University and company labs that study walking need a two-legged robot, without arms or head, that they can run all day, drop into a safety sling and load with equipment of their own. Their control code works with torques and contact forces, so every joint must give way when the ground pushes back. Each foot must be placed freely in position and angle. The robot works indoors on dry, level floors and on treadmills, among people, so no loose cable may hang outside where it can catch.

Users order it from a catalogue and service it themselves with hand tools. They bolt their own arms or instruments to the shoulders. A spent battery is changed between runs by one person. A stop control on the robot must take power from the drives without relying on software, while the computer stays on and keeps its data.

The maker is a small robot workshop of machinists and fitters. It can look after about half a dozen simple moulds, and has no casting or press tools.

| Need | Target or limit |
|---|---|
| Yearly volume | 200 |
| Height, standing straight | at most 1,450 mm |
| Width, standing | at most 360 mm |
| Mass, ready to run | at most 40 kg |
| Payload | 15 kg, half on each shoulder |
| Shoulder interface | ISO 9409-1-31.5-4-M5, one each side |
| Walking speed | 1 m/s |
| Running time | 2 h at 350 W average |
| Supply | 48 V class |
| Hip movement | 60° forward, 25° outward, 15° turn each way |
| Knee bend | at least 110° |
| Fall caught by sling | 2 g with payload; two 10 mm hooks, sling legs leaning up to 30° |
| Battery change | one person, no tools |

The designer's answer:

**What one leg has to hold**

A foot that can be placed freely in position and angle needs six axes, so the robot has twelve. I size them for one-legged standing. My parts tally is about 46 kg, an estimate still to be weighed. With 15 kg of payload that is 61 kg, or 598 N.

The hips come first. On one leg the weight hangs half the hip spacing inboard of the roll axis. The width limit would allow about 200 mm between the legs, but that asks 598 × 0.1 = 60 Nm all the time. At 158 mm it is 598 × 0.079 = 47 Nm.

The thigh is 304 mm and the shin 400 mm. With the knee bent 31° and the hip over the ankle, the knee stands 92 mm off the load line: 55 Nm. If a leg carries for 60% of a stride, the heating equals a steady 55 × √0.6 = 43 Nm. Rising on one leg from a 60° bend takes 598 × 0.172 = 103 Nm. So roll, pitch and knee want about 50 Nm steady and 160 Nm for moments.

**Joints that give way**

A strain-wave gear of 50:1 would allow a smaller motor, but the leg would feel a given rotor's inertia 31 times more than through 9:1, since it grows with the ratio squared. I take one planetary stage and a large flat motor. Two sizes serve all twelve axes:

- Large: Ø114 × 64 mm, 9:1, 50 Nm rated, 160 Nm peak. The motor gives 18.5 × 9 = 166 Nm, which leaves only 4% for gear losses.
- Small: Ø94 × 54 mm, 6:1, 15 Nm rated, 48 Nm peak. The motor gives 8.3 × 6 = 50 Nm.

The gears sit mostly inside the stator's bore, which keeps the modules short. Sun and planets are case-hardened 16MnCr5. The output runs in a bought crossed-roller bearing, 50 × 66 × 8 mm. The driver board sits under the rear cover and reads encoders for both rotor and output. Built modules must still show their peak torque after gear losses, and how lightly they turn when pushed from the output.

**Three axes in a low pelvis**

Roll comes first, then yaw, then pitch. The large roll modules stand behind the pelvis, where their length adds nothing to the width. Each turns a cradle that also runs on a pin in the pelvis's front wall, 121 mm ahead of the module's face. The peak pitch torque then loads that pin with 160 / 0.121 = 1.3 kN, instead of tipping the module's bearing.

The yaw module swings inside the pelvis, whose half height is 63 mm. Rolled 30°, the upper edge of a small module rises 43 × sin 30° + 32 × cos 30° = 49 mm above the roll axis. A large one would rise 48 × sin 30° + 42 × cos 30° = 60 mm, which leaves 3 mm for wall and clearance together, so yaw gets a small one. The leg hangs on its own 60 × 76 × 8 mm crossed-roller bearing. A steel dog passes only torque to it and stops the leg at ±20°.

The pitch module sits in a 7075 ring under a solid 44 mm neck with a 3 mm root radius. I estimate about 200 MPa at most in this piece with roll and pitch both at peak, still to be tested.

**Keeping the shin light**

A knee module on the knee axis would be simple, but it would swing 304 mm from the hip. I put it 132 mm below the hip, where its inertia is 5.3 times lower, and drive the knee 1:1 through a double crank with 34 mm levers. One link pulls while the other pushes, so the torque puts no side load on the bearings. At a 65° bend each carries 160 / 0.068 = 2.35 kN. With the knee straight the levers stand 65° off square to the links, and it is 2.35 / cos 65° = 5.6 kN. A single link would carry twice that and pass it all on. The 7075 bar is 11 × 10 mm and runs 3 mm off its eyes' line: 51 MPa direct plus 83 MPa bending.

One small module per ankle axis would hold the weight only 48 / 598 = 80 mm ahead of the ankle, and the toe reaches 198 mm. So two small modules in the calf share both axes through cranks and push rods. Moving together they pitch the foot with 96 Nm, enough for 160 mm. Moving oppositely they roll it.

**A skin that carries**

At the knee module the thigh is 100 mm wide, and module, crank and links fill about 83 mm of it. An inner frame with covers over it would need two walls on each side, so the outer form is the structure: milled 6061 halves, with side walls of about 3 mm in the thigh, dowelled and screwed together. Castings would need a tool for each of eight different halves, which the workshop lacks. Milling asks for pockets open to the seam and corners a cutter can reach.

The torso frame is 3 mm 5052 sheet, laser cut and bent. Milled blocks carry its load past the lower bends into the pelvis. Covers are powder-printed PA12, and the lead guides are filament printed. The moulds go to the two white chest shells, the battery case, and the rubber toe and heel: five in all. The shells are PC-ABS with 0.6° of draft.

**Power, and leads across moving joints**

Two hours at 350 W is 700 Wh. Thirty-nine cells, 13 in series and three in parallel, hold 46.8 V × 15 Ah = 702 Wh. The pack gives 60 A at peak. One large module at rated torque and speed already takes 50 × 22.1 / 46.8 = 24 A, so the controller must share out the current.

The stop button opens the motor bus in hardware. The 12 V supply has its own fuse and stays live. The bus charges through 2.2 Ω, at most 54.6 / 2.2 = 25 A, before it is switched through. A braking resistor takes up returned energy. The stop button's plug fits no other socket on the board.

Leads cannot pass through the modules' centres, because the output encoder's rod lies there. Flat 10 × 4 mm leads run inside the limbs. Where one crosses a joint it is gripped on both sides, with a loop between for the whole range. At the hip the loop rolls in a trough under the ring.

**Building and servicing it**

The roll modules, cradles and yaw modules go onto the pelvis's back before the shell closes over them. Then come the hip rings with their pitch modules and the inner thigh halves. Each knee drive goes in with its finished shin and foot, and the outer thigh half closes it. Frame, boards, covers and battery follow. With the legs off and the pelvis open, a yaw module lifts off after four screws. Only screws and clips hold the modules in place, so hand tools are enough to change one.

The battery slides in from behind. One hand pinches two sprung keys, about 6 N each at the end of their travel (0.6 N/mm × 10 mm), while the other pulls the strap.

**Check against the brief**

- Volume: five moulds, within the workshop's limit. Machine hours are not costed, and must be worked out for 200 robots a year before release.
- Height: met, 62 + 400 + 304 + 126 + 420 = 1,312 mm to the lifting eyes.
- Width: met, 312 mm over the pelvis's side covers.
- Mass: missed, about 46 kg against 40. The large motors are the price of the torque. Even at 40 kg the hip would ask 55 × 9.81 × 0.079 = 43 Nm of them, so the buyer must say whether 46 kg will do.
- Payload: to be tested. The loads above include it: 47 Nm at the hip, and 43 Nm at the knee as averaged over a stride. Standing still on one bent leg takes 55 Nm, more than the rating, so not for long: the time until the drivers cut back, at 110 °C in the winding or 90 °C at their transistors, has to be measured.
- Shoulder interface: met, with four M5 on a 31.5 mm circle, a 20 mm pilot and a 5 mm pin hole on each side, the last two to be toleranced H7. The flanges lie under removable covers.
- Speed: to be tested. Bending the knee 70° in 0.2 s takes 350°/s on average, and the module reaches 1,266°/s.
- Running time: to be tested. 702 Wh leaves no reserve for an ageing pack. Thirteen more cells would give 46.8 × 20 = 936 Wh, but add about 1 kg and need a bigger bay: must an old pack last 2 h too?
- Supply: met, 39 to 54.6 V.
- Hip: met, with 70° forward, 30° outward and 17° of turn each way. Inward the leg meets the pelvis at about 25°, or 17° when lifted, and backward at about 66°.
- Knee: met, 127° before calf meets thigh. At 110° two legs need 83 Nm each, so only briefly. One leg would need 166 Nm and cannot rise from there.
- Sling: to be tested. Each eye takes 598 N upward and 598 × tan 30° = 345 N inward, which goes into a tie across the frame's top. Its two 10 × 3 mm strips, 167 mm long, buckle only at about π² × 70,000 × 45 / 167² = 1,115 N. But the eyes stand up from the tie and 11 mm outside the frame's sides, and the bending this causes in the sheet is yet to be worked out. A 10 mm hook fits the eye's opening, which is 13 mm high.
- Battery change: missed as drawn. It needs no tools, but only 8 mm stays open on each side of the flat strap for the fingers that reach the keys. A finger needs about 20 mm there and outside each key, so the grip's recess must grow in height, from 38 to 22 + 2 × 20 = 62 mm, and in width, with taller keys, and then be tested.
- Stop control: the circuit is to be tested on a built board.

Two weak spots remain. The joints have no brakes, so a stopped robot folds and should hang in its sling during trials. Each driver must short its motor's phases in hardware once the bus is dead, on a charge stored on its own board, to slow the legs' fall. How fast they still sink under payload must be measured, and the sling stays on whenever the drives are live. And the life of the flat leads, bent to a 12 mm radius at the hip, is unknown until a bending test, due before release.

I have yet to draw the larger recess with its keys and the shorting circuit into the model that follows. Both hold up its release, as do the machine hours, the leads' bending test and the buyer's answers on mass and pack.

design.py (build123d, millimetres) builds the pieces and their assembly, and ends with product, the parts list, where each made piece names the folder of its shop programs. Part 1 of 5:

FILE: design.py
"""Biped: twelve planetary joint modules in a milled aluminium exoskeleton.

The robot faces -y and its left side is +x. Trunk pieces have their origin midway between the hip roll axes; leg pieces are
drawn for the left leg (x outward, y back, z up) about the joint that carries them, and mirrored for the right one.
"""
import math
from collections import defaultdict
from dataclasses import dataclass
from functools import cache

from build123d import *
from build123d import SkipClean


# ---------------------------------------------------------------- skeleton
HIP_X = 79  # roll and yaw axes from the middle
HIP_DROP = 126  # roll axis to pitch axis
THIGH, SHIN, ANKLE_HEIGHT = 304, 400, 62
KNEE_X = 14  # the shin's middle plane lies outside the hip's
STRIDE = {"right": (32.5, 32), "left": (2, 33)}  # hip swung forward, knee bent
TOE_DOWN = {"right": 0, "left": 2.8}
SIDES = {"left": 1, "right": -1}
RANGES = {"hip roll": (-30, 30), "hip yaw": (-17, 17), "hip pitch": (-70, 70), "knee": (0, 130), "ankle pitch": (-35, 55), "ankle roll": (-30, 30)}

# ---------------------------------------------------------------- outer forms (rows: y, z, how far the edge rounds in)
HIP_R, KNEE_R = 61, 53
THIGH_BAND = (4, 28)
THIGH_INNER, THIGH_OUTER = ((0, -47), (-THIGH, -41)), ((0, 58), (-THIGH, 53))
THIGH_CROWN = ((0, 0), (0.3, 0.03), (0.56, 0.12), (0.77, 0.3), (0.92, 0.6), (1, 1))
THIGH_FRONT = [(-64, 4, 12), (-69, -35, 12), (-71, -85, 12), (-71, -135, 11), (-68, -185, 12), (-62, -235, 12), (-57, -275, 13)]
THIGH_REAR = [(57, -275, 13), (64, -235, 13), (74, -185, 13), (84, -138, 14), (91, -98, 15), (90, -62, 15), (80, -26, 14), (67, 6, 13)]
CALF_BAND = (-4, 4)
CALF_SIDE = ((-100, 46), (-SHIN, 29))
CALF_CROWN = ((0, 0), (0.3, 0.04), (0.56, 0.15), (0.77, 0.34), (0.92, 0.62), (1, 1))
CALF = [(-25, -84, 11), (-39, -88, 11), (-47, -101, 12), (-50, -124, 14), (-49, -160, 15), (-46, -215, 14), (-42, -272, 13), (-33, -330, 12), (-25, -375, 10),
        (-20, -402, 8), (-13, -416, 7), (0, -421, 7), (13, -416, 7), (20, -402, 8), (28, -375, 10), (45, -330, 12), (64, -272, 13), (75, -225, 14),
        (78, -195, 14), (74, -171, 14), (59, -147, 14), (34, -123, 14), (9, -101, 13), (-10, -88, 12)]
TONGUE_HALF, TONGUE_R, TONGUE_BAND = 20, 46, (-14, 14)
TONGUE_FOOT = [(-48, -25, 4), (-49, -60, 4), (-49, -88, 2), (-49, -112, 1), (-46, -145, 1), (-34, -175, 1), (0, -195, 1), (40, -205, 1), (66, -200, 1), (73, -182, 1), (69, -161, 1),
               (60, -140, 1), (54, -116, 2), (51, -88, 4), (48, -55, 4), (46, -22, 4)]
PELVIS_HALF, PELVIS_SPLIT = (148, 63), 50
PELVIS = [(-52, 148, 63, 24), (-68, 146, 61.5, 25), (-82, 140, 56, 26), (-93, 130, 44, 24), (-100, 120, 29, 20)]  # y, half width, half height, corner
CHEST_CENTRE, CHEST_SPLIT = (0, 0, 270), 11
CHEST_FRONT, CHEST_BACK, CHEST_SIDE, CHEST_TOP, CHEST_HEM = -97, 81, 136, 398, 150
BELLY_CENTRE = (0, 0, 160)
BELLY_FRONT, BELLY_BACK, BELLY_SIDE = -83, 66, 104


# ---------------------------------------------------------------- joint modules (z = 0 at the output face, the body below it)
@dataclass(frozen=True)
class Module:
    name: str
    diameter: float
    length: float
    rated: float  # N m
    peak: float
    rpm: float
    tooth: float  # gear module
    teeth: tuple  # sun, planet, ring
    shift: float  # of the sun; planets and ring take its opposite
    face: float  # tooth width
    mount: float  # z of the mounting face
    race: float  # z of the output bearing's front
    gap: float  # from that bearing to the gears
    clamp: float  # thickness of its clamp ring
    plate: float  # thickness of the front plate
    ring: float  # outside of the ring gear
    spline: tuple  # where the sun's teeth run on into the rotor hub: the hub's bore, length
    stator: tuple  # bore, outside, length of the stack
    rotor: float  # outside of the magnet ring
    bolt_circle: float
    closing: tuple  # screws through cap and can: count, length, depth of their seat
    output: tuple  # screw, circle
    pin: tuple  # planet pin, which stands out of the output face as a driving dowel: diameter, length
    needles: tuple  # a planet's bearing: outside, width; outside of its thrust washers
    cage_screws: tuple  # circle, length
    disc: float  # thickness of the rotor's disc
    bevel: tuple  # of the cap: where it starts, diameter at the rear
    board: float  # diameter of the driver
    pad: tuple  # gap pad under the driver's bridge: length, width
    lead: float  # thickness of a phase lead

    ratio = property(lambda m: 1 + m.teeth[2] / m.teeth[0])
    orbit = property(lambda m: m.tooth * (m.teeth[0] + m.teeth[1]))  # circle of the planet pins
    bearing_z = property(lambda m: m.race - OUTPUT_BEARING[2])
    gear_z = property(lambda m: m.bearing_z - m.gap)
    plate_z = property(lambda m: m.mount - m.plate)
    boss_z = property(lambda m: max(m.mount, m.race - NIP))  # the front plate's face under the clamp ring
    clamp_z = property(lambda m: m.boss_z + NIP + m.clamp)
    cage_z = property(lambda m: m.gear_z - m.face - THRUST_T - 0.1)
    journal_z = property(lambda m: m.cage_z - CAGE_PLATE)
    lug_z = property(lambda m: m.gear_z - m.face + RING_LUGS[2])
    tube_end = property(lambda m: m.stack_z - 0.75 * m.stator[2])
    stack_z = property(lambda m: m.plate_z - WINDING - 0.5)
    disc_z = property(lambda m: m.stack_z - m.stator[2] - WINDING - 0.6)
    bulkhead_z = property(lambda m: m.disc_z - m.disc - 0.6)
    web_z = property(lambda m: m.bulkhead_z - 2.4)
    code_z = property(lambda m: m.bulkhead_z - ROTOR_BEARING[2] - 1.1)
    hub_end = property(lambda m: m.code_z - CODE_DISC[2])
    board_z = property(lambda m: m.hub_end - CHIP_HEIGHT - 0.4)
    cap_z = property(lambda m: m.board_z + 2)
    bore = property(lambda m: m.rotor + 1)
    mouth_z = property(lambda m: (m.board_z + m.web_z) / 2)
    terminal = property(lambda m: m.board / 2 - 5.5)  # radius at which a flat lead is soldered into the driver
    turn_off = property(lambda m: m.diameter / 2 + 10.5)  # and of the corner that it rounds outside
    lead_z = property(lambda m: m.board_z - BOARD_T - m.lead / 2 - 0.2)


LARGE = Module("Large", 114, 64, rated=50, peak=160, rpm=211, tooth=0.7, teeth=(12, 42, 96), shift=0.3, face=15, mount=-4, race=-5, gap=2, clamp=2.8, plate=7, ring=72, spline=(7.3, 12),
               stator=(76, 94, 26), rotor=101, bolt_circle=108, closing=(4, 50, 54.5), output=(6, 40), pin=(8, 40), needles=(12, 10, 16), cage_screws=(43, 30), disc=2.5, bevel=(-54.5, 96),
               board=96, pad=(64, 13), lead=2)
SMALL = Module("Small", 94, 54, rated=15, peak=48, rpm=300, tooth=0.5, teeth=(18, 36, 90), shift=0, face=10, mount=-8, race=-1.7, gap=3.3, clamp=2.5, plate=5.5, ring=50, spline=(8, 10),
               stator=(54, 76, 18), rotor=82, bolt_circle=88.5, closing=(2, 40, 48.5), output=(4, 30), pin=(5, 32), needles=(9, 9, 12), cage_screws=(33, 25), disc=2, bevel=(-51, 86),
               board=77, pad=(44, 6.5), lead=1.5)
OUTPUT_BEARING, MODULE_PILOT, CLAMP_CIRCLE = (50, 66, 8), 82, 74  # RA5008, in both modules
PILOT, CAGE_PLATE, CAGE_LIP = 1.5, 6, (53, 2)  # the lip bears on the output bearing's inner ring: diameter, thickness
MOUNT_CIRCLE, MOUNT_ANGLES = 106, (45, 90, 135, 225, 270, 315)  # M4, in the large module's face; the small one is held by four long M3 through it
CLOSING_ANGLE, THROUGH_ANGLE, LEAD_ANGLES, SENSOR_ANGLE, DRIVER_ANGLES = 25, 45, (55, 100, 125), 305, (25, 155, 270)  # from the two mouths, which lie on x
LEAD_GROOVE, PLATE_GROOVE, CAN_GROOVE = 5, (11, 0.9, 1.2), (6, 1.9, 4)  # for the leads of phases and thermistor: width; ends inside the bolt circle, and depth (in the plate, over the lead's)
PLANETS, OUTPUT_SCREWS, CLAMP_SCREWS = 3, 6, 6
CAGE_PLAY, PIN_POSITION = 0.02, 0.02  # of the planet pins in the cage, and the zone for their holes in both halves of the carrier
BACKLASH, PRESS, PIN_PRESS, BEARING_PRESS, ROTOR_PRESS, PLASTIC_PRESS, PLAY = 0.05, 0.03, 0.02, 0.015, 0.01, 0.15, 0.04
NIP, LEAD_IN = 0.2, 0.5  # the gap that stays open under a bearing's clamp, and the chamfer at the mouth of a seat
RING_LUGS, SUN_BORE, SPLINE_TIP, THRUST_T, WINDING = (8, 6, 5), 3, 9.2, 0.5, 2  # lugs: count, width, length
ROTOR_BEARING, WAVE_GAP = (12, 18, 4), 0.6  # 6701, and the room for its preload spring
CODE_DISC, CODE_TRACK, OUTPUT_MAGNET, CHIP_HEIGHT = (10, 30, 1.5), 11.24, (2, 5, 2.5), 0.9  # encoders: bore, outside, thickness; radius at which the iC-MU reads
ROD_BOND = 0.02  # play for the retaining compound on the output magnet's rod, which is too slender to press
BOARD_T, PAD_GAP, PAD_Y, SENSOR_LEAD = 1.6, 0.5, 19, 1.2  # the last is the twin lead of the winding's thermistor
CAP_GROOVE = (90, 2, 0.6)  # round the disc on a large module's cap: middle, width, depth
HARNESS_W, HARNESS_D = 10, 4  # the flat lead: two 3.3 mm2 FEP cores and a CAN pair in a braided sleeve
MOUTH, GROMMET_LENGTH, SQUEEZE = (20, 5.5), 5, 0.4  # a lead's grommet is squeezed in a module's mouth, or between the shin's halves
COUPLING, COUPLING_LEAD, TIE = (40, 22, 8.5), 14.5, (3.6, 1)  # XT60H with a CAN plug beside it, mated; its leads from the CAN side; a cable tie's section
LEAD_CLIP = (1.5, 8, 11)  # wall, width, and its screw from the lead
FOOT_T = 4  # of the printed pieces that are screwed to the knee plate
CLEAR = {2.5: 2.9, 3: 3.4, 4: 4.5, 5: 5.5, 6: 6.6}  # ISO 273 medium
WASHER_M4 = (4.3, 9, 0.8)  # ISO 7089
PITCH = {2.5: 0.45, 3: 0.5, 4: 0.7, 5: 0.8, 6: 1}

# ---------------------------------------------------------------- hip
ROLL_FACE, YAW_FACE, PITCH_FACE = 60, -22, 30  # output faces: y behind the hip, z below the roll axis, x outside the yaw axis
CRADLE_TOP, CRADLE_FLOOR, CRADLE_WALL, CRADLE_LUG = -23, 7, 6, (-56, -48)
CRADLE_SEATS, CRADLE_FLAT, CLIP_Z = 27, 15, -22  # where the yaw module's two seats begin; half width of their flats, and height of the lead's clip on them
DOG, DOG_LUGS = (44, 18, 5), (4, 10, 58, 22.5)  # the yaw drive's dog: outside, bore, thickness; its lugs: count, width, reach, angle
STOP_LUGS, STOP_STEP, STOP_BAY, STOP_OVER = (80, 2.5), (60, 1.5), (81.2, 2.2), 3  # two of them are the yaw stop: reach, corner; their step under the module: diameter, depth; their bays in the cradle: diameter, corner; degrees past the range
HUB_RIM, HUB_NOTCH = (50, 4), 5  # the yaw hub's rim: bore, height; its notches over the retainer's screws
FLANK_BAND = 0.012  # either way, on each flank of the dog's lugs and the hub's slots
ROLL_PIN, ROLL_BEARING = (11.99, 18), (12, 28, 8)  # g6, to slide into its 6001
ROLL_WEB = (-66.5, -72)  # y of the faces of the pelvis's web that shuts that pin in
YAW_BEARING, YAW_CLAMP, YAW_RETAINER = (60, 76, 8), (94, 85, 4), (64, 52, 6)  # RA6008; outside, screw circle and thickness of its two clamps
YAW_CIRCLE, YAW_PILOT = 28, (16, 3)  # screws and spigot between yaw hub and neck
RING_X, RING_SEAT, NECK_D, NECK_ROOT, NECK_SEAT, NECK_WAY = (-26, 32), 29.5, 44, 3, 63.2, 10  # the neck's root radius, the seat of its screws, and the driver's ways to them
CABLE_WAY, CABLE_WAY_TOP, CABLE_WAY_LOW = (-18, 6.5), 68, -15  # notches in the ring's edge, at the pitch module's mouths: floor, half width; the upper one's top, the lower one's floor
SADDLE_X, SADDLE_R, SADDLE_SCREW, SADDLE_SEAT = (-12.5, -6.5), 71, 17, -61.3  # it holds the lower lead down on the ring; its screws from the lead, and their seat
IDLER = (25, 37, 7)  # 6805

# ---------------------------------------------------------------- thigh and knee
WALL, SEAM, POCKET_R = 3, 0.3, 8.5
THIGH_STEPS = {1: [(0.04, 36), (0.3, 47), (0.7, None)], -1: [(0.04, -13), (0.3, -32), (0.75, None)]}  # terraces inside each half: share of the crown, floor
THIGH_SEAM = [(26, 90), (26, -95), (6, -120), (6, -380)]  # x, z
RING_WINDOW = [(-100, -28), (-30, -28), (30, -8), (110, -8), (110, 90), (-100, 90)]  # its lower corners are sharp
KNEE_WINDOW = [(-100, -314), (-20, -314), (30, -165), (110, -165), (110, -380), (-100, -380)]
HIP_BOSS, HIP_WELL, HIP_SEAT, HIP_PAD = 60, 52, 38, 57
HEAD_ROOM = (115, -28.3)  # for the heads of the pitch module's closing screws: diameter, floor
KNEE_MOTOR, KNEE_FACE, KNEE_PLATE_T = (0, -132), -13, 4
KNEE_LEVER, KNEE_LEVER_ANGLE = 34, 115  # of crank and tongue alike, with the knee straight; a second lever lies opposite
KNEE_BEARING, KNEE_BEARING_X = (20, 37, 9), (-32, 35)  # 6904, and its faces toward the shin
KNEE_SHAFT_D, KNEE_SHAFT_WAIST, KNEE_SHAFT_BORE, KNEE_COLLAR = 24, 22.5, 14, (28, 2)
CRANK_T, CRANK_EYE, CRANK_LAND, CRANK_RELIEF = 8, 25, 51, 1.4
LINK_T, LINK_EYE, LINK_BAR, LINK_BEARING, LINK_ROOM = 10, 23, (-8.5, 2.5), 16, (88, -35)  # room for the clips at the knee: diameter, floor
LINK_BACK, LINK_BELLY = [(-16, 29, 8), (LINK_BAR[0], 43, 13)], [(LINK_BAR[1], 35.5, 13), (8, 43, 8), (LINK_BAR[1], 135, 13)]  # where the bar swells: across, from the knee's eye, radius
LINK_PIN, LINK_SEAT, LINK_HEAD, CLIP = 12, 14, (16, 1.2), (9, 18.5, 1.1)  # DIN 6799 9
TONGUE_PAD, TONGUE_SEAT = (17, 10.5), (-15, -35)  # radii of the lever on the tongue, and where its pins are held
THIGH_POSTS = [(-56, -75), (72, -75), (-53, -188), (-50, -246)]  # they also hold the knee motor's plate
THIGH_DOWELS = [(-46, -75), (62, -75)]
UPPER_COUPLING, LOWER_COUPLING, TIE_SPAN = (46, 28, -40), (-24, -200), 22  # one is tied to the pitch guide's shelf, one to the knee motor's plate
PITCH_ROOM, RELIEF_X, LIP_R, LIP_RUN = 72, -21, 1, 15  # the radius that stays free round the hip ring; how far in the front and rear walls are relieved to it, the round on their lips, and the relief's length
GUIDE_T, GUIDE_WALL, GUIDE_NARROW, GUIDE_SCREWS = 2, 1.5, 16, [(32, -75), (-32, -75)]  # the pitch loop's trough: floor, side walls, x of its narrow part's side
GUIDE_ANGLES, GUIDE_TIES = (-58, -24, -5, 75), (-11.5, -19)  # back from straight down: its front, where it widens, where its rear wall begins, its rear; the lead's ties
BRACKET_AT, BRACKET_ANGLE, BRACKET_POST, BRACKET_SCREWS = (8.1, -206.6), 45, 9, (16.5, 24)  # the knee loop's clip, and the way to its post and that post's screws
POST_D, THIGH_SCREW_SEAT, HIP_SLOT = 13, -20, (0, 41)
RIB_FIELD, RIB_T = [(-43.5, -193), (-43.5, -262), (47, -262), (59, -193)], 3  # two ribs cross in it, on the floor of each half
COVER_R, COVER_HEIGHT = (58, 38), (12, 8)  # over the knee motor and over the knee
COVER_SCREWS = [((44, -122), 55.6), ((-44, -122), 55.6), ((0, -322), 52.4)]  # place, x of its spot face
HIP_CAP_D, HIP_RIB_ANGLE, KNEE_CAP_D, KNEE_PAD = 92, 25, 60, (46, -44, -40.2)

# ---------------------------------------------------------------- shin, ankle and foot
ANKLE_MOTORS = {"outer": (10, -272), "inner": (12, -174)}
ANKLE_MOUTHS = {"outer": 115, "inner": 65}  # the way in which each module's first mouth faces
ANKLE_FACE, RECESS_X, ROD_X, FORK_HALF = 27.5, 31, 43, 20
ANKLE_MOUNT = ANKLE_FACE + SMALL.mount
HEEL = (50, -15)  # the heel pin from the ankle, and each crank's pin from its motor
HEEL_PIN_D, HEEL_COLLAR, ANKLE_PIN, ANKLE_PIN_END, STUB = 12, (15, 1.5), 10, -28, (7, 20)  # a stub of the cross: its floor, length
ANKLE_PIN_LENGTH, KEEPER_D, KEEPER_Y = 55, 4, 30.2  # a spring pin across the rear lug shuts the long pin in
ANKLE_BUSH, BUSH_FLANGE = (10, 12, 7), (18, 1)
SHIN_SCREWS = [((-33, -106), 30), ((66, -180), 20), ((18, -338), 20), ((35, 0), 10), ((6, 33), 10)]  # place, and its seat from the seam
SHIN_DOWELS = [(29, -333), (64, -166)]
RECESSES = {"outer": [(-3, -252, 8), (100, -198), (100, -378), (10, -378, 8), (-6, -285, 30)], "inner": [(-1, -154, 8), (100, -100), (100, -378), (12, -378, 8), (-4, -187, 30)]}
RECESS_FOOT, RECESS_FOOT_X = [(12, -335, 8), (100, -335), (100, -378), (12, -378, 8)], 27  # a step for the floor's slope
SHIN_ROOMS = [  # pockets in both halves: depth, outline
    (17, [(-44, -44), (43, -44), (48, -100), (-44, -100)]), (17, [(-27, -85), (46, -85), (54, -150), (-27, -150)]), (17, [(-42, -60), (-42, 6), (-26, 12), (-20, -4), (-20, -60)]),
    (17, [(-42, -60), (-42, -22), (0, -22), (0, -60)]),
    (ANKLE_MOUNT, [(-44, -113), (8, -113), (8, -210), (-42, -210)]), (ANKLE_MOUNT, [(-42, -192), (70, -192), (63, -250), (-38, -250)]), (ANKLE_MOUNT, [(-30, -300), (11, -300), (11, -348), (-24, -348)]),
    (38, [(-26, -96), (-10, -97), (20, -124), (-26, -124)]),
]
DEEP_ROOMS = {  # and in one half, where its side has no recess
    "outer": [(33, [(-42, -116), (12, -116), (58, -165), (58, -212), (-6, -230), (-39, -234)])],
    "inner": [(32, [(-39, -211), (-7, -211), (-4, -300), (-31, -300)])],
}
MODULE_ROOMS = {which: [(95, 24.5), (92, 25.8), (88, 27), last] for which, last in (("outer", (78, 36.5)), ("inner", (80, 28.5)))}  # behind the other half's module: diameter, depth
CRANK_HUB, CRANK_TIP, CRANK_WELL, CRANK_HOLE = 44, 20, 38, [(38, 0)]
ROD_PIN, ROD_CLIP, CLIP_STEP = (6, 9, 1.2), (4, 9, 0.7), (7, 1.5)  # diameter, head, its height; DIN 6799 4; the crank's step for it: from the pin, depth
ROD_D, ROD_END_REACH, ROD_END_THREAD, ROD_NUT, ROD_SET = 10, 20, 16, 3, 1.5  # a thin lock nut, and the thread that is left over it for setting
ROD_FLATS, ROD_TAP = (8, 20, 10), 14  # across, from the rod's lower end, length
BALL_D, BALL_WIDTH, EYE_D, EYE_WIDTH = 16, 14, 22, 6  # a rod end for wide angles
FORK_PLAY = 0.1  # on each side of its ball, in the crank
HARNESS_ANGLE, HARNESS_THROAT, HARNESS_BEND = 25, 32, 15  # where the lead enters the tongue, and the radius that it bends on there
HARNESS_TURN, HARNESS_RUN, HARNESS_GRIP = 85, 50, 20  # its turn in the tongue, its way on down, and its grommet from that way's end
SHIN_COUPLING = (-10, -85)  # above the two ankle modules
CROSS_HALF = (18.95, 14.95, 13)
FOOT_PLATE, SPINE_HALF, SPINE_ROUND = (-54, -42), 10, 3
FOOT_POCKETS = [(-133, -90), (-86, -44), (-40, 9), (13, 63)]  # in its underside
FOOT_WAIST, TOE_SEAT, HEEL_SEAT = (43, -40, 9), (34, -138), (36, 68)  # half width and ends of the frame's three parts
FRONT_LUG = [(-16, -42, 0), (-16, 12, 5), (-33, 12, 14), (-78, -22, 30), (-104, -28, 5), (-104, -42, 0)]
REAR_LUG = [(16, -42, 0), (59, -42, 0), (59, -6, 9), (42, -6, 7), (30, 12, 8), (16, 12, 5)]
TOE_END, HEEL_START = -46, 15
TOE_TONGUE, TOE_TONGUE_TOP = [(TOE_SEAT[0], -152, 20), (19, -183, 8)], -47  # the frame runs on inside the toe
TOE_HOLLOW = [(TOE_SEAT[1], 14, -23), (-168, 11, -29)]  # under the toe cap: y, half width, roof

# ---------------------------------------------------------------- pelvis
BACK_END, BACK_BEVEL, DRUM_BLEND = 70, 4, 6
BACK_SCREWS = [(138, 38), (138, -38), (-138, 38), (-138, -38), (0, 54), (0, -54)]
BACK_DOWELS, BACK_DOWEL_DEPTH, ROLL_SEAT = [(139, 47), (-139, 47)], 8.2, 54.5
TRUNK_BOLTS = [(x, y) for x in (64, -64) for y in (-8, 34)]
DRAINS = [(84, -62), (-84, -62)]
DEEP_R = 10.5  # inside corners of deep pockets
PELVIS_ROOMS = {  # y of a floor, and the pockets that reach it (x and z limits, on both sides)
    CRADLE_LUG[0] - 1: [(-145, 145, -32.5, 32.5), (-50, 50, -48.5, 48.5), (5.5, 58, -60, 56), (20, 110, -60, 52), (70, 132.5, -60, 60)],
    -66: [(-141, 141, -32.5, 32.5), (-130, 130, -48.5, 48.5)],
    -85: [(-59, 59, -32, 32), (98, 122, -20, 20)],
}
HIP_RELIEF = (141, 37, -31)  # behind the arch, for the ring of a leg that is spread: end, half width, top
HIP_ARCH, HIP_WINDOW, HIP_WINDOW_TOP = (-36, 68, 120), (10, 42, 12), -57  # the opening in which a hip swings: top, radius and start of its arch; start, half width and corner of its plan
BEZEL, BEZEL_R, STRIP_Y, STRIP_FLOOR = (112, 21), 15, -97, -88
STRIP_SCREWS, BUTTON_X, LIGHT_X = [(45, 0), (-45, 0)], -84, 75
SIDE_COVER_SCREWS, SIDE_COVER_END = [(-45, 19), (-45, -19)], 118
SIDE_RECESS, SIDE_RECESS_DEPTH = [(76, 10), (86, 17), (104, 13), (111, 6)], 1.5  # in the cover's tail: upper corners
CABLE_COVER_SCREWS, CABLE_COVER_END, CABLE_LID_T = [(17, 0), (-17, 0)], 121, 1.5
DUCT_SCREWS, BACK_SLOT = [(0, 14), (0, -14)], (13, 9)  # from inside the pelvis; the slot passes an XT60 plug: half width, half height
FEED_HALF, FEED_Y, FEED_SEAT = 15, (-28, 8), (4, 5)  # the leads' window in the pelvis's roof; the seat for its grommet: rim, depth
FEED_X, FEED_ROWS, FEED_WIRES = 7, {"roll": 3, "yaw": -5.5, "leg": -14}, -22.5  # where each lead passes it, and the thin wires

# ---------------------------------------------------------------- torso
SHEET_T, FRAME_X, FRAME_Y, FRAME_TOP = 3, 85, (-40, 44), 384
FRAME_NOTCH = [(-16, 76), (-40, 100)]
FOOT_BLOCK, FOOT_BLOCK_Y, FOOT_BLOCK_SCREWS = (10, 7, 98), (-15, 41), [(y, 91) for y in (-8, 6, 20, 34)]  # in the corner of each side's foot: base, upright, top
PAN_Y, PAN_HALF, PAN_TOP = (-41, 43), 52, 88
BELLY_SCREWS = [(x, 78) for x in (-40, 0, 40)]
TRAY_Z, TRAY_Y, TRAY_SCREWS = 206, (-16, 60), [(-4, 190), (32, 190)]
BULKHEAD_Y, BULKHEAD_Z, BULKHEAD_SCREWS = -18, (100, 356), [(-33, 120), (-33, 230), (-33, 340)]
SIDE_TOP, TOP_TIE, TOP_TIE_WINDOW = FRAME_TOP - SHEET_T, (-18.5, 42.5), (83.5, -8.5, 32.5)  # the tie lies on the sides, under the eyes: its y; its window's half width and y
EYE_X, EYE_T, EYE_TOP, EYE_SCREWS = 96, 8, 420, (-20, 20)
ARM_Z, ARM_D, ARM_BORE, ARM_FOOT, CHEST_SIDE_WALL = 298, 40, 14, 28, 4.5
CHEST_DRAFT = 0.6
ARM_FLANGE, ARM_COLLAR = (31.5, 20, 5), (60, 50, 6)  # ISO 9409-1-31.5-4-M5: circle, pilot, pin; the collar behind the shells: outside, screw circle, thickness
SHOULDER_Y, SHOULDER_Z, SHOULDER_SCREWS = (-20, 40), (190, 354), [(y, z) for y in (-10, 30) for z in (201, 345)]
ARCH = [(119, 144, 0), (82, 275, 12)]  # the front shell's opening for the dark chest: foot and top corner
REAR_OPENING = [(121, 144, 0), (96, 198, 0), (96, 353, 4.5)]
TOP_PLAN, TOP_FLOOR = [(91, 69), (91, -37), (78, -94)], 351
VISOR_Y, VISOR_Z, VISOR_HALF, LAMP_X, CAMERAS = -40, (364, 394), 77, 58, [(-16, 4), (-4, 2.5), (18, 6)]
TOP_SCREWS = [(0, 368), (24, 368)]
BADGE_Z, BADGE_D = 319, 38
VENT_Z, CORD_HALF, CORD_D = 170, (45, 38), 2.5
VENT_GRID, VENT_PITCH, VENT_D, VENT_PANEL = (8, 9), (12.3, 6.5), 3.5, (49, 35, 0.6)  # the sunk panel that they lie in: half width, half height, depth
SIDE_SLIT = (119.5, 2.5, (285, 322))  # in the front shell: x, width, ends
BLOWER, BLOWER_EYE, BLOWER_MOUTH, BLOWER_EAR, FAN_SCREW_HALF = (75, 15), 48, (-36, 12), 9, 32.5  # side and thickness; its inlet; its outlet, in x
PLENUM, DUCT_WALL, DUCT_KNEE = (48, 32, 5), 1.5, 222  # behind the perforations: half width, half height, depth
FIN_HALF, FIN_DEPTH, FIN_GAP, FIN_PITCH = 40, 14, 3, 4.5  # the air channels through the computer's heat sink
TOP_SLOTS, TOP_SLOT = [(12 * k, 8) for k in range(-5, 6)], (44, 3)  # the warm air leaves by these
BATTERY_HALF, BATTERY_Y, BATTERY_TOP, CELLS = 76.5, (-14, 78), 348, (148, 136, 73)  # 39 cells of size 21700 and their protection board, in fish paper and a sleeve
CASE_WALL, CASE_DRAFT, CASE_FLOOR = 2.2, 1.7, 3.2
RUNNER, RAIL_Y, RAIL_Z, RAIL_SCREWS = (80.7, 2.4), (-12, 44), (209.4, 219.4), [(-2, 214.4), (26, 214.4)]  # the case's runners, at its nose: half width, height
CELLS_REAR = BATTERY_Y[0] + CASE_WALL + CELLS[2]
SOCKET, SOCKET_NOSE = (22, 11), 8  # the nose goes into the pack's plug
HANDLE_Z, HANDLE_SCREW_X, BATTERY_BUTTON_Z = 287, 82, 335
CHARGE_LIGHTS, PIN_HOLE = [(-30 - 12 * k, BATTERY_BUTTON_Z) for k in range(4)], (80, 303)
LATCH_X, LATCH_Y, LATCH_HALF, LATCH_TRAVEL, LATCH_PLAY = (31, 85.2), (66, 70.5), 9, 4, 0.25  # two bolts, each with a finger key in the grip
LATCH_KEY, LATCH_GUIDE = (3, 16), 73  # a key's thickness and half height; the end of a bolt's channel
STRAP, STRAP_END, GRIP_BACK = (22, 2), 9, 65  # the strap's section, and its ends beyond the screws; y of the back of the grip's floor
LATCH_POST, LATCH_SPRING, EAR_END = 59, (4, 0.4, 61.5, 75.5), 73.5  # spring: outside, wire, its two seats
FLAP_HALF, FLAP_Z, FLAP_MAGNETS, BELLY_WALL = 38, (88, 105), [(32, 97), (-32, 97)], 2.5
CORNER_SCREWS, LEDGE = [(91, 176), (-91, 176)], [(80.9, 197), (77.5, 181.5), (77.5, 178), (73, 178), (78.5, 197)]
BRAKE, BRAKE_AT = (27, 65, 24), (14, 140)  # the braking resistor, on the left side of the frame
AIR_SLOTS = (-26, -15, -4, 18, 29)
POWER_BOARD, POWER_Z, COMPUTER, COMPUTER_Z, IMU = (126, 110), 160, (112, 84, 34), 306, (20, 26, 12)
POWER_PLUGS = {"battery": (-22, 42), "computer": (-40, 46), "computer signals": (-48, -33), "fan": (-29, 8), "braking resistor": (46, -47), "cut-out": (35, -39), "stop button": (35, -47),
               "status light": (-35, -47)}  # from the board's middle
LEG_PLUGS, LEG_PLUG_Y, CAN_PLUG_Y, PLUG_DEPTH = {"roll": 6, "yaw": 17, "leg": 29}, -16, -3.5, 32  # XT60 and CAN, on the board's back, for each side; how far a mated XT60 stands out
BATTERY_PLUG, BATTERY_PINS = (15.5, 8.3, 2), (7.2, 2.7)  # the right-angle XT60 lies on the board and faces up: width, height, and its heel behind the pins; their pitch and holes
FUSE_X, FUSE_PEG = {"hip": 11.5, "leg": 27}, (2.4, -40)  # the peg of each fuse's holder: diameter, height
PORTS_Z, PLUG_Z, STANDOFF = 96, 235, (4.2, 8)

# ---------------------------------------------------------------- corners of the leads' slack loops
YAW_LOOP, ROLL_LOOP = [(18, 34, 14), (16, 26, -12), (13, -5.5, -6)], [(20, -42, -5), (12, -42, 24)]  # in the pelvis, behind and in front of its middle
PITCH_LOOP, PITCH_BEND = (68, 82), 12.1  # round the hip ring: radius, and degrees there and back; the radius of its bends
PITCH_MOUTH, STRAND_GAP = PITCH_FACE + LARGE.mouth_z, 2 * PITCH_BEND + 0.2
STRANDS, PITCH_RETURN = (PITCH_MOUTH + STRAND_GAP, PITCH_MOUTH + 2 * STRAND_GAP), (-48, -57)  # x of its way there and its way back; where the tied lead turns to its plug
KNEE_LOOP = [(12, 55, -253), (8, 52, -223)]  # behind the shin's tongue
BATTERY_LOOP, BATTERY_CORE, CORE_GAP = (50, (-33, -37), (251, 218), 24), 5, 6  # between the power board and the computer, behind the chimney: its x, y, z, last slant; two 5.3 mm2 cores
SHIN_WAY = [(-37, -209), (-39.5, -174), (-39, -140), (-20, -116)]  # up the front of the upper ankle module


# ================================================================ modelling helpers
ADD, CUT, KEEP = Mode.ADD, Mode.SUBTRACT, Mode.INTERSECT
PLANES = {"x": Plane.YZ, "y": Plane.XZ, "z": Plane.XY}  # sketches run in (y, z), (x, z) and (x, y)


def polar(r, angle, centre=(0, 0)):
    return centre[0] + r * math.cos(math.radians(angle)), centre[1] + r * math.sin(math.radians(angle))


def circle_of(count, diameter, start=0, centre=(0, 0)):
    return [polar(diameter / 2, start + 360 * k / count, centre) for k in range(count)]


def both(points):
    """The points and their mirror images."""
    return [(s * a, *rest) for a, *rest in points for s in (1, -1)]


def symmetric(half):
    return [*half, *[(-a, *rest) for a, *rest in half[::-1]]]


def outline(corners, radius=0):
    """A polygon; a third number at a corner is its own radius."""
    with BuildSketch(mode=Mode.PRIVATE) as sketch:
        points = [c[:2] for c in corners]
        turning = sum(a[0] * b[1] - a[1] * b[0] for a, b in zip(points, points[1:] + points[:1]))
        Polygon(*(points if turning > 0 else points[::-1]), align=None)
        for corner in corners:
            if r := corner[2] if len(corner) > 2 else radius:
                fillet(sketch.vertices().sort_by_distance((*corner[:2], 0))[0], r)
    return sketch.sketch


def oblong(a0, a1, b0, b1, radius=0):
    return outline([(a0, b0), (a1, b0), (a1, b1), (a0, b1)], radius)


def slot(length, width, at=(0, 0), angle=0):
    with BuildSketch(mode=Mode.PRIVATE) as sketch:
        with Locations(at):
            SlotOverall(length, width, rotation=angle)
    return sketch.sketch


def discs(points, diameter):
    with BuildSketch(mode=Mode.PRIVATE) as sketch:
        with Locations(*points):
            Circle(diameter / 2)
    return sketch.sketch


def lever(a, ra, b, rb):
    """Two circles and their common tangents."""
    way = math.degrees(math.atan2(b[1] - a[1], b[0] - a[0]))
    spread = math.degrees(math.acos((ra - rb) / math.dist(a, b)))
    with BuildSketch(mode=Mode.PRIVATE) as sketch:
        with BuildLine():
            ThreePointArc(polar(ra, way + spread, a), polar(ra, way + 180, a), polar(ra, way - spread, a))
            Line(polar(ra, way - spread, a), polar(rb, way - spread, b))
            ThreePointArc(polar(rb, way - spread, b), polar(rb, way, b), polar(rb, way + spread, b))
            Line(polar(rb, way + spread, b), polar(ra, way + spread, a))
        make_face()
    return sketch.sketch


def under_hip(radius, angle):
    """A (y, z) point, by its angle back from straight down."""
    return polar(radius, angle - 90)


def band(inner, outer, start, end):
    """Part of a ring under the hip, with rounded corners."""
    with BuildSketch(mode=Mode.PRIVATE) as sketch:
        add(outline([(0, 0), *[under_hip(2 * outer, angle) for angle in (start, (start + end) / 2, end)]]))
        Circle(outer, mode=KEEP)
        Circle(inner, mode=CUT)
        fillet(sketch.vertices(), 0.8)
    return sketch.sketch


def level(axis, height):
    return PLANES[axis].offset(-height if axis == "y" else height)


def prism(axis, sketch, start, end, mode=ADD):
    """Extrudes a sketch along an axis between two coordinates."""
    way = Vector(*[axis == a for a in "xyz"])
    return extrude((level(axis, start) * sketch).faces(), amount=abs(end - start), dir=way * math.copysign(1, end - start), mode=mode)


def bosses(axis, points, diameter, start, end, mode=ADD):
    return prism(axis, discs(points, diameter), start, end, mode)


def holes(axis, points, diameter, start, end):
    return bosses(axis, points, diameter, start, end, CUT)


def tapered(axis, *sections, mode=ADD, ruled=True):
    """Lofts (coordinate, sketch) sections along an axis."""
    return loft([(level(axis, height) * sketch).face() for height, sketch in sections], ruled=ruled, mode=mode)


def spun(profile, at=Location(), mode=ADD):
    """Revolves (diameter, z) corners about z."""
    body = revolve((Plane.XZ * outline([(d / 2, z) for d, z in profile])).face(), Axis.Z, mode=Mode.PRIVATE)
    return add(at * body, mode=mode)


def block(x, y, z, mode=ADD):
    return prism("z", oblong(*sorted(x), *sorted(y)), *z, mode)


def mirrored(shape):
    with BuildPart() as piece:
        add(shape.mirror(Plane.YZ), clean=False)
    return piece.part


def sculpted(function):
    """For pieces cut from lofted skins: built once, and with faces left unmerged across the skins' seams, which keeps later cuts quick."""
    @cache
    def build(*sizes):
        before, SkipClean.clean = SkipClean.clean, False
        try:
            return function(*sizes)
        finally:
            SkipClean.clean = before
    return build


def arc_points(centre, radius, start, end, count, inset):
    return [(*polar(radius, start + (end - start) * k / (count - 1), centre), inset) for k in range(count)]


def contour(rows, height, wall, share):
    """A smooth closed curve through (y, z, inset) rows, drawn in by wall and by a share of each inset; height gives x from z."""
    points, steps = [], [0]
    for before, (y, z, inset), after in zip(rows[-1:] + rows[:-1], rows, rows[1:] + rows[:1]):
        a, b = Vector(0, y - before[0], z - before[1]), Vector(0, after[0] - y, after[1] - z)
        way = (a * (b.length / a.length) + b * (a.length / b.length)).normalized()
        spot = Vector(0, y, z) + Vector(0, -way.Z, way.Y) * (wall + share * max(inset - wall / 2, 1))
        points.append(Vector(height(spot.Z), spot.Y, spot.Z))
        steps.append(steps[-1] + b.length)
    return Wire([Edge.make_spline(points, periodic=True, parameters=[step / steps[-1] for step in steps])])


def flank(rows, root, face, crown):
    """The faces of one side of a limb: from its outline at x = root round to its flat side, given by two (z, x) points."""
    (z0, x0), (z1, x1) = face
    side = lambda z: x0 + (x1 - x0) * (z - z0) / (z1 - z0)
    skin = Solid.make_loft([contour(rows, lambda z: root + rise * (side(z) - root), 0, share) for rise, share in crown])
    return [f for f in skin.faces() if f.geom_type != GeomType.PLANE or abs(f.center().X - root) > 0.1]


def limb(rows, band, inner, outer, crown):
    """A sculpted limb: its side outline runs straight across the band and rounds off to the two sides."""
    waist = Face.make_surface_from_curves(*[contour(rows, lambda z: x, 0, 0).edge() for x in band])
    return Solid(Shell([*flank(rows, band[0], inner, crown), waist, *flank(rows, band[1], outer, crown)])).fix()


def faceted(facets, centre, wall=0, radius=0, draft=0, size=420):
    """A symmetric convex body: each facet is three points on the left side. With a draft, those along y lean in from the chest's seam, toward its sign."""
    with BuildPart(mode=Mode.PRIVATE) as body:
        with Locations(centre):
            Box(size, size, size)
        for facet in facets:
            for s in (1, -1):
                a, b, c = (Vector(s * x, y, z) for x, y, z in facet)
                normal = (b - a).cross(c - a).normalized()
                normal *= math.copysign(1, normal.dot(a - Vector(centre)))
                if draft and abs(normal.Y) < 1e-6:
                    a, normal = Vector(a.X, CHEST_SPLIT, a.Z), (normal + Vector(0, math.tan(math.radians(draft)), 0)).normalized()
                if s == 1 or abs(normal.X) > 1e-6:
                    split(bisect_by=Plane(a - normal * wall, z_dir=normal), keep=Keep.BOTTOM)
    return offset(body.part, radius, kind=Kind.ARC, mode=Mode.PRIVATE) if radius else body.part


def across(a, b):
    """A facet that runs across the body through two (y, z) points."""
    return (0, *a), (0, *b), (1, *a)


def fore_aft(a, b):
    """A facet that runs fore and aft through two (x, z) points."""
    return (a[0], 0, a[1]), (b[0], 0, b[1]), (a[0], 1, a[1])


def upright(a, b):
    """An upright facet through two (x, y) points."""
    return (*a, 0), (*b, 0), (*a, 1)


# ================================================================ outer forms
def thigh_rows():
    return [*arc_points((0, 0), HIP_R, 35, 155, 7, 12), *THIGH_FRONT, *arc_points((0, -THIGH), KNEE_R, 185, 355, 9, 13), *THIGH_REAR]


@cache
def thigh_form():
    return limb(thigh_rows(), THIGH_BAND, THIGH_INNER, THIGH_OUTER, THIGH_CROWN)


@cache
def calf_form():
    return limb(CALF, CALF_BAND, [(z, -x) for z, x in CALF_SIDE], CALF_SIDE, CALF_CROWN)


@cache
def tongue_form():
    rows = [*arc_points((0, 0), TONGUE_R, 5, 175, 9, 4), *TONGUE_FOOT]
    return limb(rows, TONGUE_BAND, *[((0, s * TONGUE_HALF), (-1, s * TONGUE_HALF)) for s in (-1, 1)], CALF_CROWN)


def rounded_box(half_width, half_height, corner, wall=0):
    return oblong(wall - half_width, half_width - wall, wall - half_height, half_height - wall, corner - wall)


@cache
def pelvis_form():
    with BuildPart() as form:
        tapered("y", *[(y, rounded_box(*size)) for y, *size in PELVIS], ruled=False)
        prism("y", rounded_box(*PELVIS[0][1:]), PELVIS[0][0], PELVIS_SPLIT)
    return form.part

CHEST_FACETS = [
    across((CHEST_FRONT, 270), (CHEST_FRONT, 340)), across((CHEST_FRONT, 348), (-37, CHEST_TOP)), across((-30, CHEST_TOP), (40, CHEST_TOP)),
    across((42, CHEST_TOP), (CHEST_BACK, 352)), across((CHEST_BACK, 200), (CHEST_BACK, 340)), across((CHEST_BACK, 190), (46, 138)), across((-30, 132), (40, 132)),
    fore_aft((CHEST_SIDE, 200), (CHEST_SIDE, 340)), fore_aft((CHEST_SIDE, 356), (98, CHEST_TOP)), fore_aft((CHEST_SIDE, 188), (120, CHEST_HEM)),
    upright((78, CHEST_FRONT), (122, -69)), upright((122, -69), (CHEST_SIDE, -24)), upright((CHEST_SIDE, 44), (99, CHEST_BACK)),
    ((78, CHEST_FRONT, 349), (122, -69, 333), (97, -37, CHEST_TOP)),
    ((82, -95, 270), (122, -69, 257), (119, -31, CHEST_HEM)),
    ((CHEST_SIDE, 44, 354), (99, CHEST_BACK, 350), (97, 42, CHEST_TOP)),
    ((CHEST_SIDE, 44, 192), (99, CHEST_BACK, 196), (120, 46, CHEST_HEM)),
]


@cache
def chest_form(wall=0, radius=6, draft=0):
    return faceted(CHEST_FACETS, CHEST_CENTRE, wall + radius, radius, draft)


@cache
def belly_form(wall=0, radius=5):
    floor = PELVIS_HALF[1] + 0.5
    facets = [
        across((BELLY_FRONT, 100), (BELLY_FRONT, 230)), across((BELLY_FRONT, 232), (-62, 262)), across((-30, 262), (40, 262)), across((BELLY_BACK, 100), (BELLY_BACK, 230)),
        across((BELLY_BACK, 90), (48, floor)), across((-30, floor - 12), (40, floor - 12)), across((BELLY_FRONT, 98), (-46, floor)),
        fore_aft((BELLY_SIDE, 100), (BELLY_SIDE, 230)), fore_aft((BELLY_SIDE, 92), (90, floor)),
        upright((74, BELLY_FRONT), (BELLY_SIDE, -38)), upright((86, BELLY_BACK), (BELLY_SIDE, 46)),
        ((74, BELLY_FRONT, 117), (46, BELLY_FRONT, 98), (BELLY_SIDE, -38, 92)),
    ]
    return faceted(facets, BELLY_CENTRE, wall + radius, radius)


# ================================================================ holes and standard parts
def tapped(axis, points, size, start, end, through=False):
    """Threaded holes; a blind one is drilled three pitches deeper."""
    holes(axis, points, size, start, end)
    if not through:
        holes(axis, points, size - PITCH[size], end, end + math.copysign(3 * PITCH[size], end - start))


def cones(axis, points, start, end, diameters):
    for point in points:
        tapered(axis, *[(h, discs([point], d)) for h, d in zip((start, end), diameters)], mode=CUT)


def countersunk(axis, points, size, start, end):
    """Clearance holes with a seat for ISO 10642."""
    holes(axis, points, CLEAR[size], start, end)
    cones(axis, points, start, start + math.copysign(1.12 * size - CLEAR[size] / 2, end - start), (2.24 * size, CLEAR[size]))


def lead_in(axis, points, diameter, mouth, sign):
    """The chamfer at the mouth of a seat, which runs along sign."""
    cones(axis, points, mouth, mouth + sign * LEAD_IN, (diameter + 2 * LEAD_IN, diameter))


def ring_profile(bore, outside, low, high):
    return [(bore, low), (outside, low), (outside, high), (bore, high)]


def turned(profile):
    with BuildPart() as piece:
        spun(profile)
    return piece.part


def make_screw(standard, size, length):
    head = {"ISO4762": [(1.5 * size + (0.75 if size < 3 else 1), 0), (1.5 * size + (0.75 if size < 3 else 1), size), (0, size)],
            "ISO7380": [(1.9 * size if size < 6 else 10.5, 0), (1.9 * size if size < 6 else 10.5, 0.1 * size), (1.4 * size, 0.4 * size), (0.8 * size, 0.55 * size), (0, 0.55 * size)],
            "TAPPING": [(5.5, 0), (5.5, 1.4), (3.6, 2.4), (0, 2.4)], "ISO10642": [(2.24 * size, 0), (0, 0)]}[standard]
    with BuildPart() as piece:
        spun([(0, -length), (0.8 * size, -length), (size, 0.1 * size - length), (size, -0.62 * size if standard == "ISO10642" else 0), *head])
        top = head[-1][1]
        prism("z", outline(circle_of(6, (0.9 if standard == "ISO4762" else 0.7) * size)), top, top - 0.4 * size, CUT)
    return piece.part


def make_dowel(diameter, length):
    return turned([(0, 0), (diameter - 0.4, 0), (diameter, 0.2), (diameter, length - 0.2), (diameter - 0.4, length), (0, length)])


def make_race(bore, outside, width, inner, row=0):
    """Where only the balls locate a ring, their row is a ridge on the inner ring, which runs in the outer ring's groove"""
    middle = bore + 0.32 * (outside - bore)
    seat, back, edge, half = (bore, middle, bore + 0.6, width / 4) if inner else (outside, middle + 0.5, outside - 0.6, width / 4 + 0.1)
    track = [(back, width / 2 + half), (back + row, width / 2 + half), (back + row, width / 2 - half), (back, width / 2 - half)] if row else []
    return turned([(back, 0), (edge, 0), (seat, 0.3), (seat, width - 0.3), (edge, width), (back, width), *track])


def make_sleeve(bore, outside, length):
    return turned(ring_profile(bore, outside, 0, length))


def make_clip(groove, outside, thickness):
    with BuildPart() as piece:
        spun(ring_profile(groove, outside, 0, thickness))
        prism("z", outline([(0, -0.42 * groove), (groove / 3, -0.42 * groove), (outside, -groove), (outside, groove), (groove / 3, 0.42 * groove), (0, 0.42 * groove)]), 0, thickness, CUT)
    return piece.part


def make_nut(across, bore, height):
    with BuildPart() as piece:
        prism("z", outline(circle_of(6, across / math.cos(math.radians(30)))), 0, height)
        holes("z", [(0, 0)], bore, 0, height)
    return piece.part


def make_spring_pin(diameter, length):
    with BuildPart() as piece:
        spun(ring_profile(0.6 * diameter, diameter + PRESS, 0, length))
        block((0, diameter), (-0.3, 0.3), (0, length), CUT)
    return piece.part


# ================================================================ joint modules
def gear_corners(module, count, shift, thinner, low, high):
    """For each tooth, the root, middle and tip of its two involute flanks, between two radii."""
    pressure = math.radians(20)
    base = module * count / 2 * math.cos(pressure)
    involute = lambda a: math.tan(a) - a
    half = lambda r: math.degrees((math.pi / 2 + 2 * shift * math.tan(pressure) - thinner / module) / count + involute(pressure) - involute(math.acos(min(base / r, 1))))
    radii = (low, (low + high) / 2, high)
    return [[polar(r, 360 * k / count - half(r)) for r in radii] + [polar(r, 360 * k / count + half(r)) for r in radii[::-1]] for k in range(count)]


def gear_outline(teeth):
    with BuildSketch(mode=Mode.PRIVATE) as sketch:
        edges = []
        for tooth, after in zip(teeth, teeth[1:] + teeth[:1]):
            edges += [Edge.make_three_point_arc(*tooth[:3]), Edge.make_line(*tooth[2:4]), Edge.make_three_point_arc(*tooth[3:]), Edge.make_line(tooth[5], after[0])]
        add(Face(Wire(edges)))
    return sketch.sketch


def tip_diameter(m, count, shift):
    return m.tooth * (count + 2 + 2 * shift)


def spur(m, count, shift, thinner=BACKLASH):
    tip = tip_diameter(m, count, shift) / 2
    return gear_outline(gear_corners(m.tooth, count, shift, thinner, tip - 2.25 * m.tooth, tip))


def ring_gaps(m):
    pitch = m.tooth * (m.teeth[2] / 2 - m.shift)
    return gear_corners(m.tooth, m.teeth[2], -m.shift, -BACKLASH, pitch - 0.85 * m.tooth, pitch + 1.25 * m.tooth)


def closing_holes(m):
    return circle_of(m.closing[0], m.bolt_circle, CLOSING_ANGLE)


def through_holes(m):
    return circle_of(4, m.bolt_circle, THROUGH_ANGLE) if m is SMALL else []


def mount_holes(start=0, centre=(0, 0)):
    return [polar(MOUNT_CIRCLE / 2, start + angle, centre) for angle in MOUNT_ANGLES]


def output_holes(m, start=0):
    return circle_of(OUTPUT_SCREWS, m.output[1], start + 30)


def pin_holes(m, start=0):
    return circle_of(PLANETS, m.orbit, start)


def output_pattern(axis, m, start, low, high):
    """Holes in a driven piece for a module's output screws and its three dowels."""
    holes(axis, output_holes(m, start), CLEAR[m.output[0]], low, high)
    holes(axis, pin_holes(m, start), m.pin[0] + PLAY, low, high)


def cage_holes(m):
    return circle_of(PLANETS, m.cage_screws[0], 60)


def clamp_holes(m):
    return circle_of(CLAMP_SCREWS, CLAMP_CIRCLE, 20)


def lead_holes(m):
    return [polar(m.bolt_circle / 2, angle) for angle in (*LEAD_ANGLES, SENSOR_ANGLE)]


def lead_ways(m, start, end):
    """For each lead of the stator, the ends of a groove that runs outward between two distances inside the bolt circle."""
    return [[polar(m.bolt_circle / 2 - inside, angle) for inside in (start, end)] for angle in (*LEAD_ANGLES, SENSOR_ANGLE)]


def lead_grooves(m, start, end, low, high):
    for a, b in lead_ways(m, start, end):
        prism("z", lever(a, LEAD_GROOVE / 2, b, LEAD_GROOVE / 2), low, high, CUT)


def driver_screws(m):
    return [polar(m.board / 2 - 4.5, angle) for angle in DRIVER_ANGLES]


def ring_lugs(m, play=0):
    """Lugs round the ring gear's rear end, which take its torque into notches in the front plate's tube."""
    (count, width, _), root = RING_LUGS, m.ring / 2 - 0.4
    with BuildSketch(mode=Mode.PRIVATE) as sketch:
        Circle(root)
        for k in range(count // 2):
            Rectangle(m.stator[0] + 8, width + play, rotation=360 * k / count)
        fillet(sketch.vertices().filter_by(lambda v: abs(math.hypot(v.X, v.Y) - root) < 0.01), 1.6)
    return sketch.sketch


def front_profile(m):
    """On the small module the bearing's seat stands out as the pilot, and a step behind it clears the cage's lip."""
    seat, tube, end, pilot, (lip, thickness) = OUTPUT_BEARING[1], m.stator[0], m.tube_end, MODULE_PILOT - PLAY, CAGE_LIP
    floor = m.bearing_z - thickness - 0.5 if m is SMALL else m.gear_z + 0.5
    boss = [(pilot - 1, m.boss_z), (pilot, m.boss_z - 0.5), (pilot, m.mount)] if m is SMALL else []
    step = [(lip + 1.5, floor), (lip + 1.5, m.bearing_z - 0.5), (seat - 5, m.bearing_z - 0.5)] if m is SMALL else [(seat - 5, floor)]
    return [(seat + 0.6, m.boss_z), *boss, (m.diameter - 1, m.mount), (m.diameter, m.mount - 0.5), (m.diameter, m.plate_z), (m.bore - PLAY, m.plate_z), (m.bore - PLAY, m.plate_z - PILOT + 0.3),
            (m.bore - PLAY - 0.6, m.plate_z - PILOT), (tube + 2, m.plate_z - PILOT), (tube + 2, m.stack_z), (tube - PLAY, m.stack_z), (tube - PLAY, end + 0.4), (tube - PLAY - 0.8, end),
            (m.ring + 0.6, end), (m.ring, end + 0.3), (m.ring, m.gear_z), (m.ring - 3, m.gear_z), (m.ring - 3, floor), *step, (seat - 5, m.bearing_z), (seat, m.bearing_z), (seat, m.boss_z - 0.3)]


def winding_room(m):
    return discs([(0, 0)], m.bore - 4) - discs([(0, 0)], m.stator[0] + 2)


def make_front_plate(m):
    """Carries the output bearing, and the tube that has the ring gear inside it and the stator outside. Its shoulder is relieved where the planets pass."""
    with BuildPart() as piece:
        spun(front_profile(m))
        prism("z", winding_room(m), m.plate_z, m.stack_z, CUT)
        prism("z", ring_lugs(m, PLAY), m.lug_z + 0.2, m.tube_end, CUT)
        tapped("z", clamp_holes(m), 3, m.boss_z, m.clamp_z - 9)
        tapped("z", closing_holes(m), 3, m.mount, m.plate_z, True)
        if m is LARGE:
            tapped("z", mount_holes(), 4, m.mount, m.plate_z - PILOT, True)
        else:
            holes("z", through_holes(m), CLEAR[3], m.mount, m.plate_z - PILOT)
        lead_grooves(m, *PLATE_GROOVE[:2], m.plate_z + m.lead + PLATE_GROOVE[2], m.stack_z)
    return piece.part


def clamp_profile(seat, outside, low, top, race):
    """A ring whose spigot bears on a bearing's outer ring, while its face stays clear of the housing."""
    way = math.copysign(0.3, top - low)
    return [(seat - 5, race), (seat - 0.2, race), (seat - 0.2, low), (outside, low), (outside, top - way), (outside - 0.6, top), (seat - 5, top)]


def module_clamp(m):
    """The large module's is its pilot too; the small one's is a flat ring."""
    if m is SMALL:
        return ring_profile(OUTPUT_BEARING[1] - 5, MODULE_PILOT - 0.4, m.race, m.clamp_z)
    return clamp_profile(OUTPUT_BEARING[1], MODULE_PILOT - PLAY, m.mount + NIP, m.clamp_z, m.race)


def make_clamp_ring(m):
    with BuildPart() as piece:
        spun(module_clamp(m))
        countersunk("z", clamp_holes(m), 3, m.clamp_z, m.boss_z)
    return piece.part


def flange_profile(m):
    seat = OUTPUT_BEARING[0]
    return [(0, 0), (seat + 3, 0), (seat + 4, -0.5), (seat + 4, m.race), (seat, m.race), (seat, m.bearing_z + 0.4), (seat - 0.8, m.bearing_z), (0, m.bearing_z)]


def make_output_flange(m):
    """The front half of the planet carrier."""
    with BuildPart() as piece:
        spun(flange_profile(m))
        tapped("z", output_holes(m), m.output[0], 0, m.bearing_z, True)
        tapped("z", cage_holes(m), 3, 0, m.bearing_z, True)
        holes("z", pin_holes(m), m.pin[0] - PRESS, 0, m.bearing_z)
        holes("z", [(0, 0)], OUTPUT_MAGNET[0] + ROD_BOND, 0, m.bearing_z)
    return piece.part


def cage_profile(m):
    (_, seat, width), rim, (lip, thickness) = ROTOR_BEARING, OUTPUT_BEARING[0] + 0.6, CAGE_LIP
    floor, body = m.journal_z + width + WAVE_GAP, min(lip, m.ring - 7)
    neck = [(lip, m.bearing_z - thickness), (body, m.bearing_z - thickness)] if body < lip else []
    return [(seat - 3, m.bearing_z - NIP), (rim, m.bearing_z - NIP), (rim, m.bearing_z), (lip, m.bearing_z), *neck, (body, m.journal_z),
            (seat + 0.6, m.journal_z), (seat, m.journal_z + 0.3), (seat, floor), (seat - 3, floor)]


def make_cage(m):
    """The rear half of the planet carrier; the lip on its three posts clamps the output bearing's inner ring."""
    with BuildPart() as piece:
        spun(cage_profile(m))
        holes("z", pin_holes(m), tip_diameter(m, m.teeth[1], -m.shift) + 1.5, m.bearing_z, m.cage_z)
        holes("z", [(0, 0)], m.cage_screws[0] - 9, m.bearing_z, m.cage_z)
        holes("z", pin_holes(m), m.pin[0] + CAGE_PLAY, m.cage_z, m.journal_z)
        countersunk("z", cage_holes(m), 3, m.journal_z, m.bearing_z)
    return piece.part


def planet_profile(m):
    tip, (bore, _, boss), top, low = tip_diameter(m, m.teeth[1], -m.shift), m.needles, m.bearing_z - THRUST_T - 0.1, m.gear_z - m.face
    return [(bore + 0.6, top), (boss, top), (boss, m.gear_z), (tip, m.gear_z), (tip, low), (bore + 0.6, low), (bore, low + 0.3), (bore, top - 0.3)]


def make_planet(m):
    with BuildPart() as piece:
        spun(planet_profile(m))
        prism("z", discs([(0, 0)], m.ring) - spur(m, m.teeth[1], -m.shift), m.gear_z - m.face, m.gear_z, CUT)
    return piece.part


def sun_profile(m, over=0):
    tip, end = tip_diameter(m, m.teeth[0], m.shift) + over, m.cage_z - m.spline[1]
    return [(SUN_BORE, m.gear_z), (tip, m.gear_z), (tip, m.cage_z), (SPLINE_TIP, m.cage_z), (SPLINE_TIP, end + 0.4), (SPLINE_TIP - 0.8, end), (SUN_BORE, end)]


def make_sun(m):
    """Its teeth run on, turned down, as the spline that the rotor drives it by."""
    with BuildPart() as piece:
        prism("z", spur(m, m.teeth[0], m.shift), m.cage_z - m.spline[1], m.gear_z)
        spun(sun_profile(m, 1), mode=KEEP)
    return piece.part


def ring_gear_profile(m, bore):
    low, outside, lugs = m.gear_z - m.face, m.ring - PLAY, m.stator[0] - 0.4
    return [(bore, low), (lugs, low), (lugs, m.lug_z), (outside, m.lug_z), (outside, m.gear_z - 0.4), (outside - 0.8, m.gear_z), (bore, m.gear_z)]


def make_ring_gear(m):
    low = m.gear_z - m.face
    with BuildPart() as piece:
        spun(ring_gear_profile(m, 0))
        prism("z", discs([(0, 0)], m.stator[0] + 2) - ring_lugs(m), low, m.lug_z, CUT)
        prism("z", gear_outline(ring_gaps(m)), low, m.gear_z, CUT)
    return piece.part


def hub_profile(m):
    journal, shoulder, end, rear = ROTOR_BEARING[0] + ROTOR_PRESS, ROTOR_BEARING[0] + 1.8, CODE_DISC[0] - PLAY, m.disc_z - m.disc
    rim = m.stator[1] + 0.8 - PLAY
    return [(m.spline[0], m.cage_z), (journal - 0.6, m.cage_z), (journal, m.cage_z - 0.3), (journal, m.journal_z), (shoulder, m.journal_z), (shoulder, m.disc_z), (rim, m.disc_z),
            (rim, m.disc_z - 1), (m.rotor, m.disc_z - 1), (m.rotor, rear), (shoulder, rear), (shoulder, m.bulkhead_z), (journal, m.bulkhead_z),
            (journal, m.code_z + 0.3), (journal - 0.6, m.code_z), (end, m.code_z), (end, m.hub_end), (m.spline[0], m.hub_end)]


def hub_windows(m):
    return circle_of(6, 0.58 * m.rotor), round(0.2 * m.rotor)


def hub_spline(m):
    return spur(m, m.teeth[0], m.shift, BACKLASH - 1.5 * PLAY) & discs([(0, 0)], SPLINE_TIP + 1.5 * PLAY)


def make_rotor_hub(m):
    with BuildPart() as piece:
        spun(hub_profile(m))
        holes("z", *hub_windows(m), m.journal_z, m.bulkhead_z)
        prism("z", hub_spline(m), m.cage_z, m.cage_z - m.spline[1] - 0.5, CUT)
    return piece.part
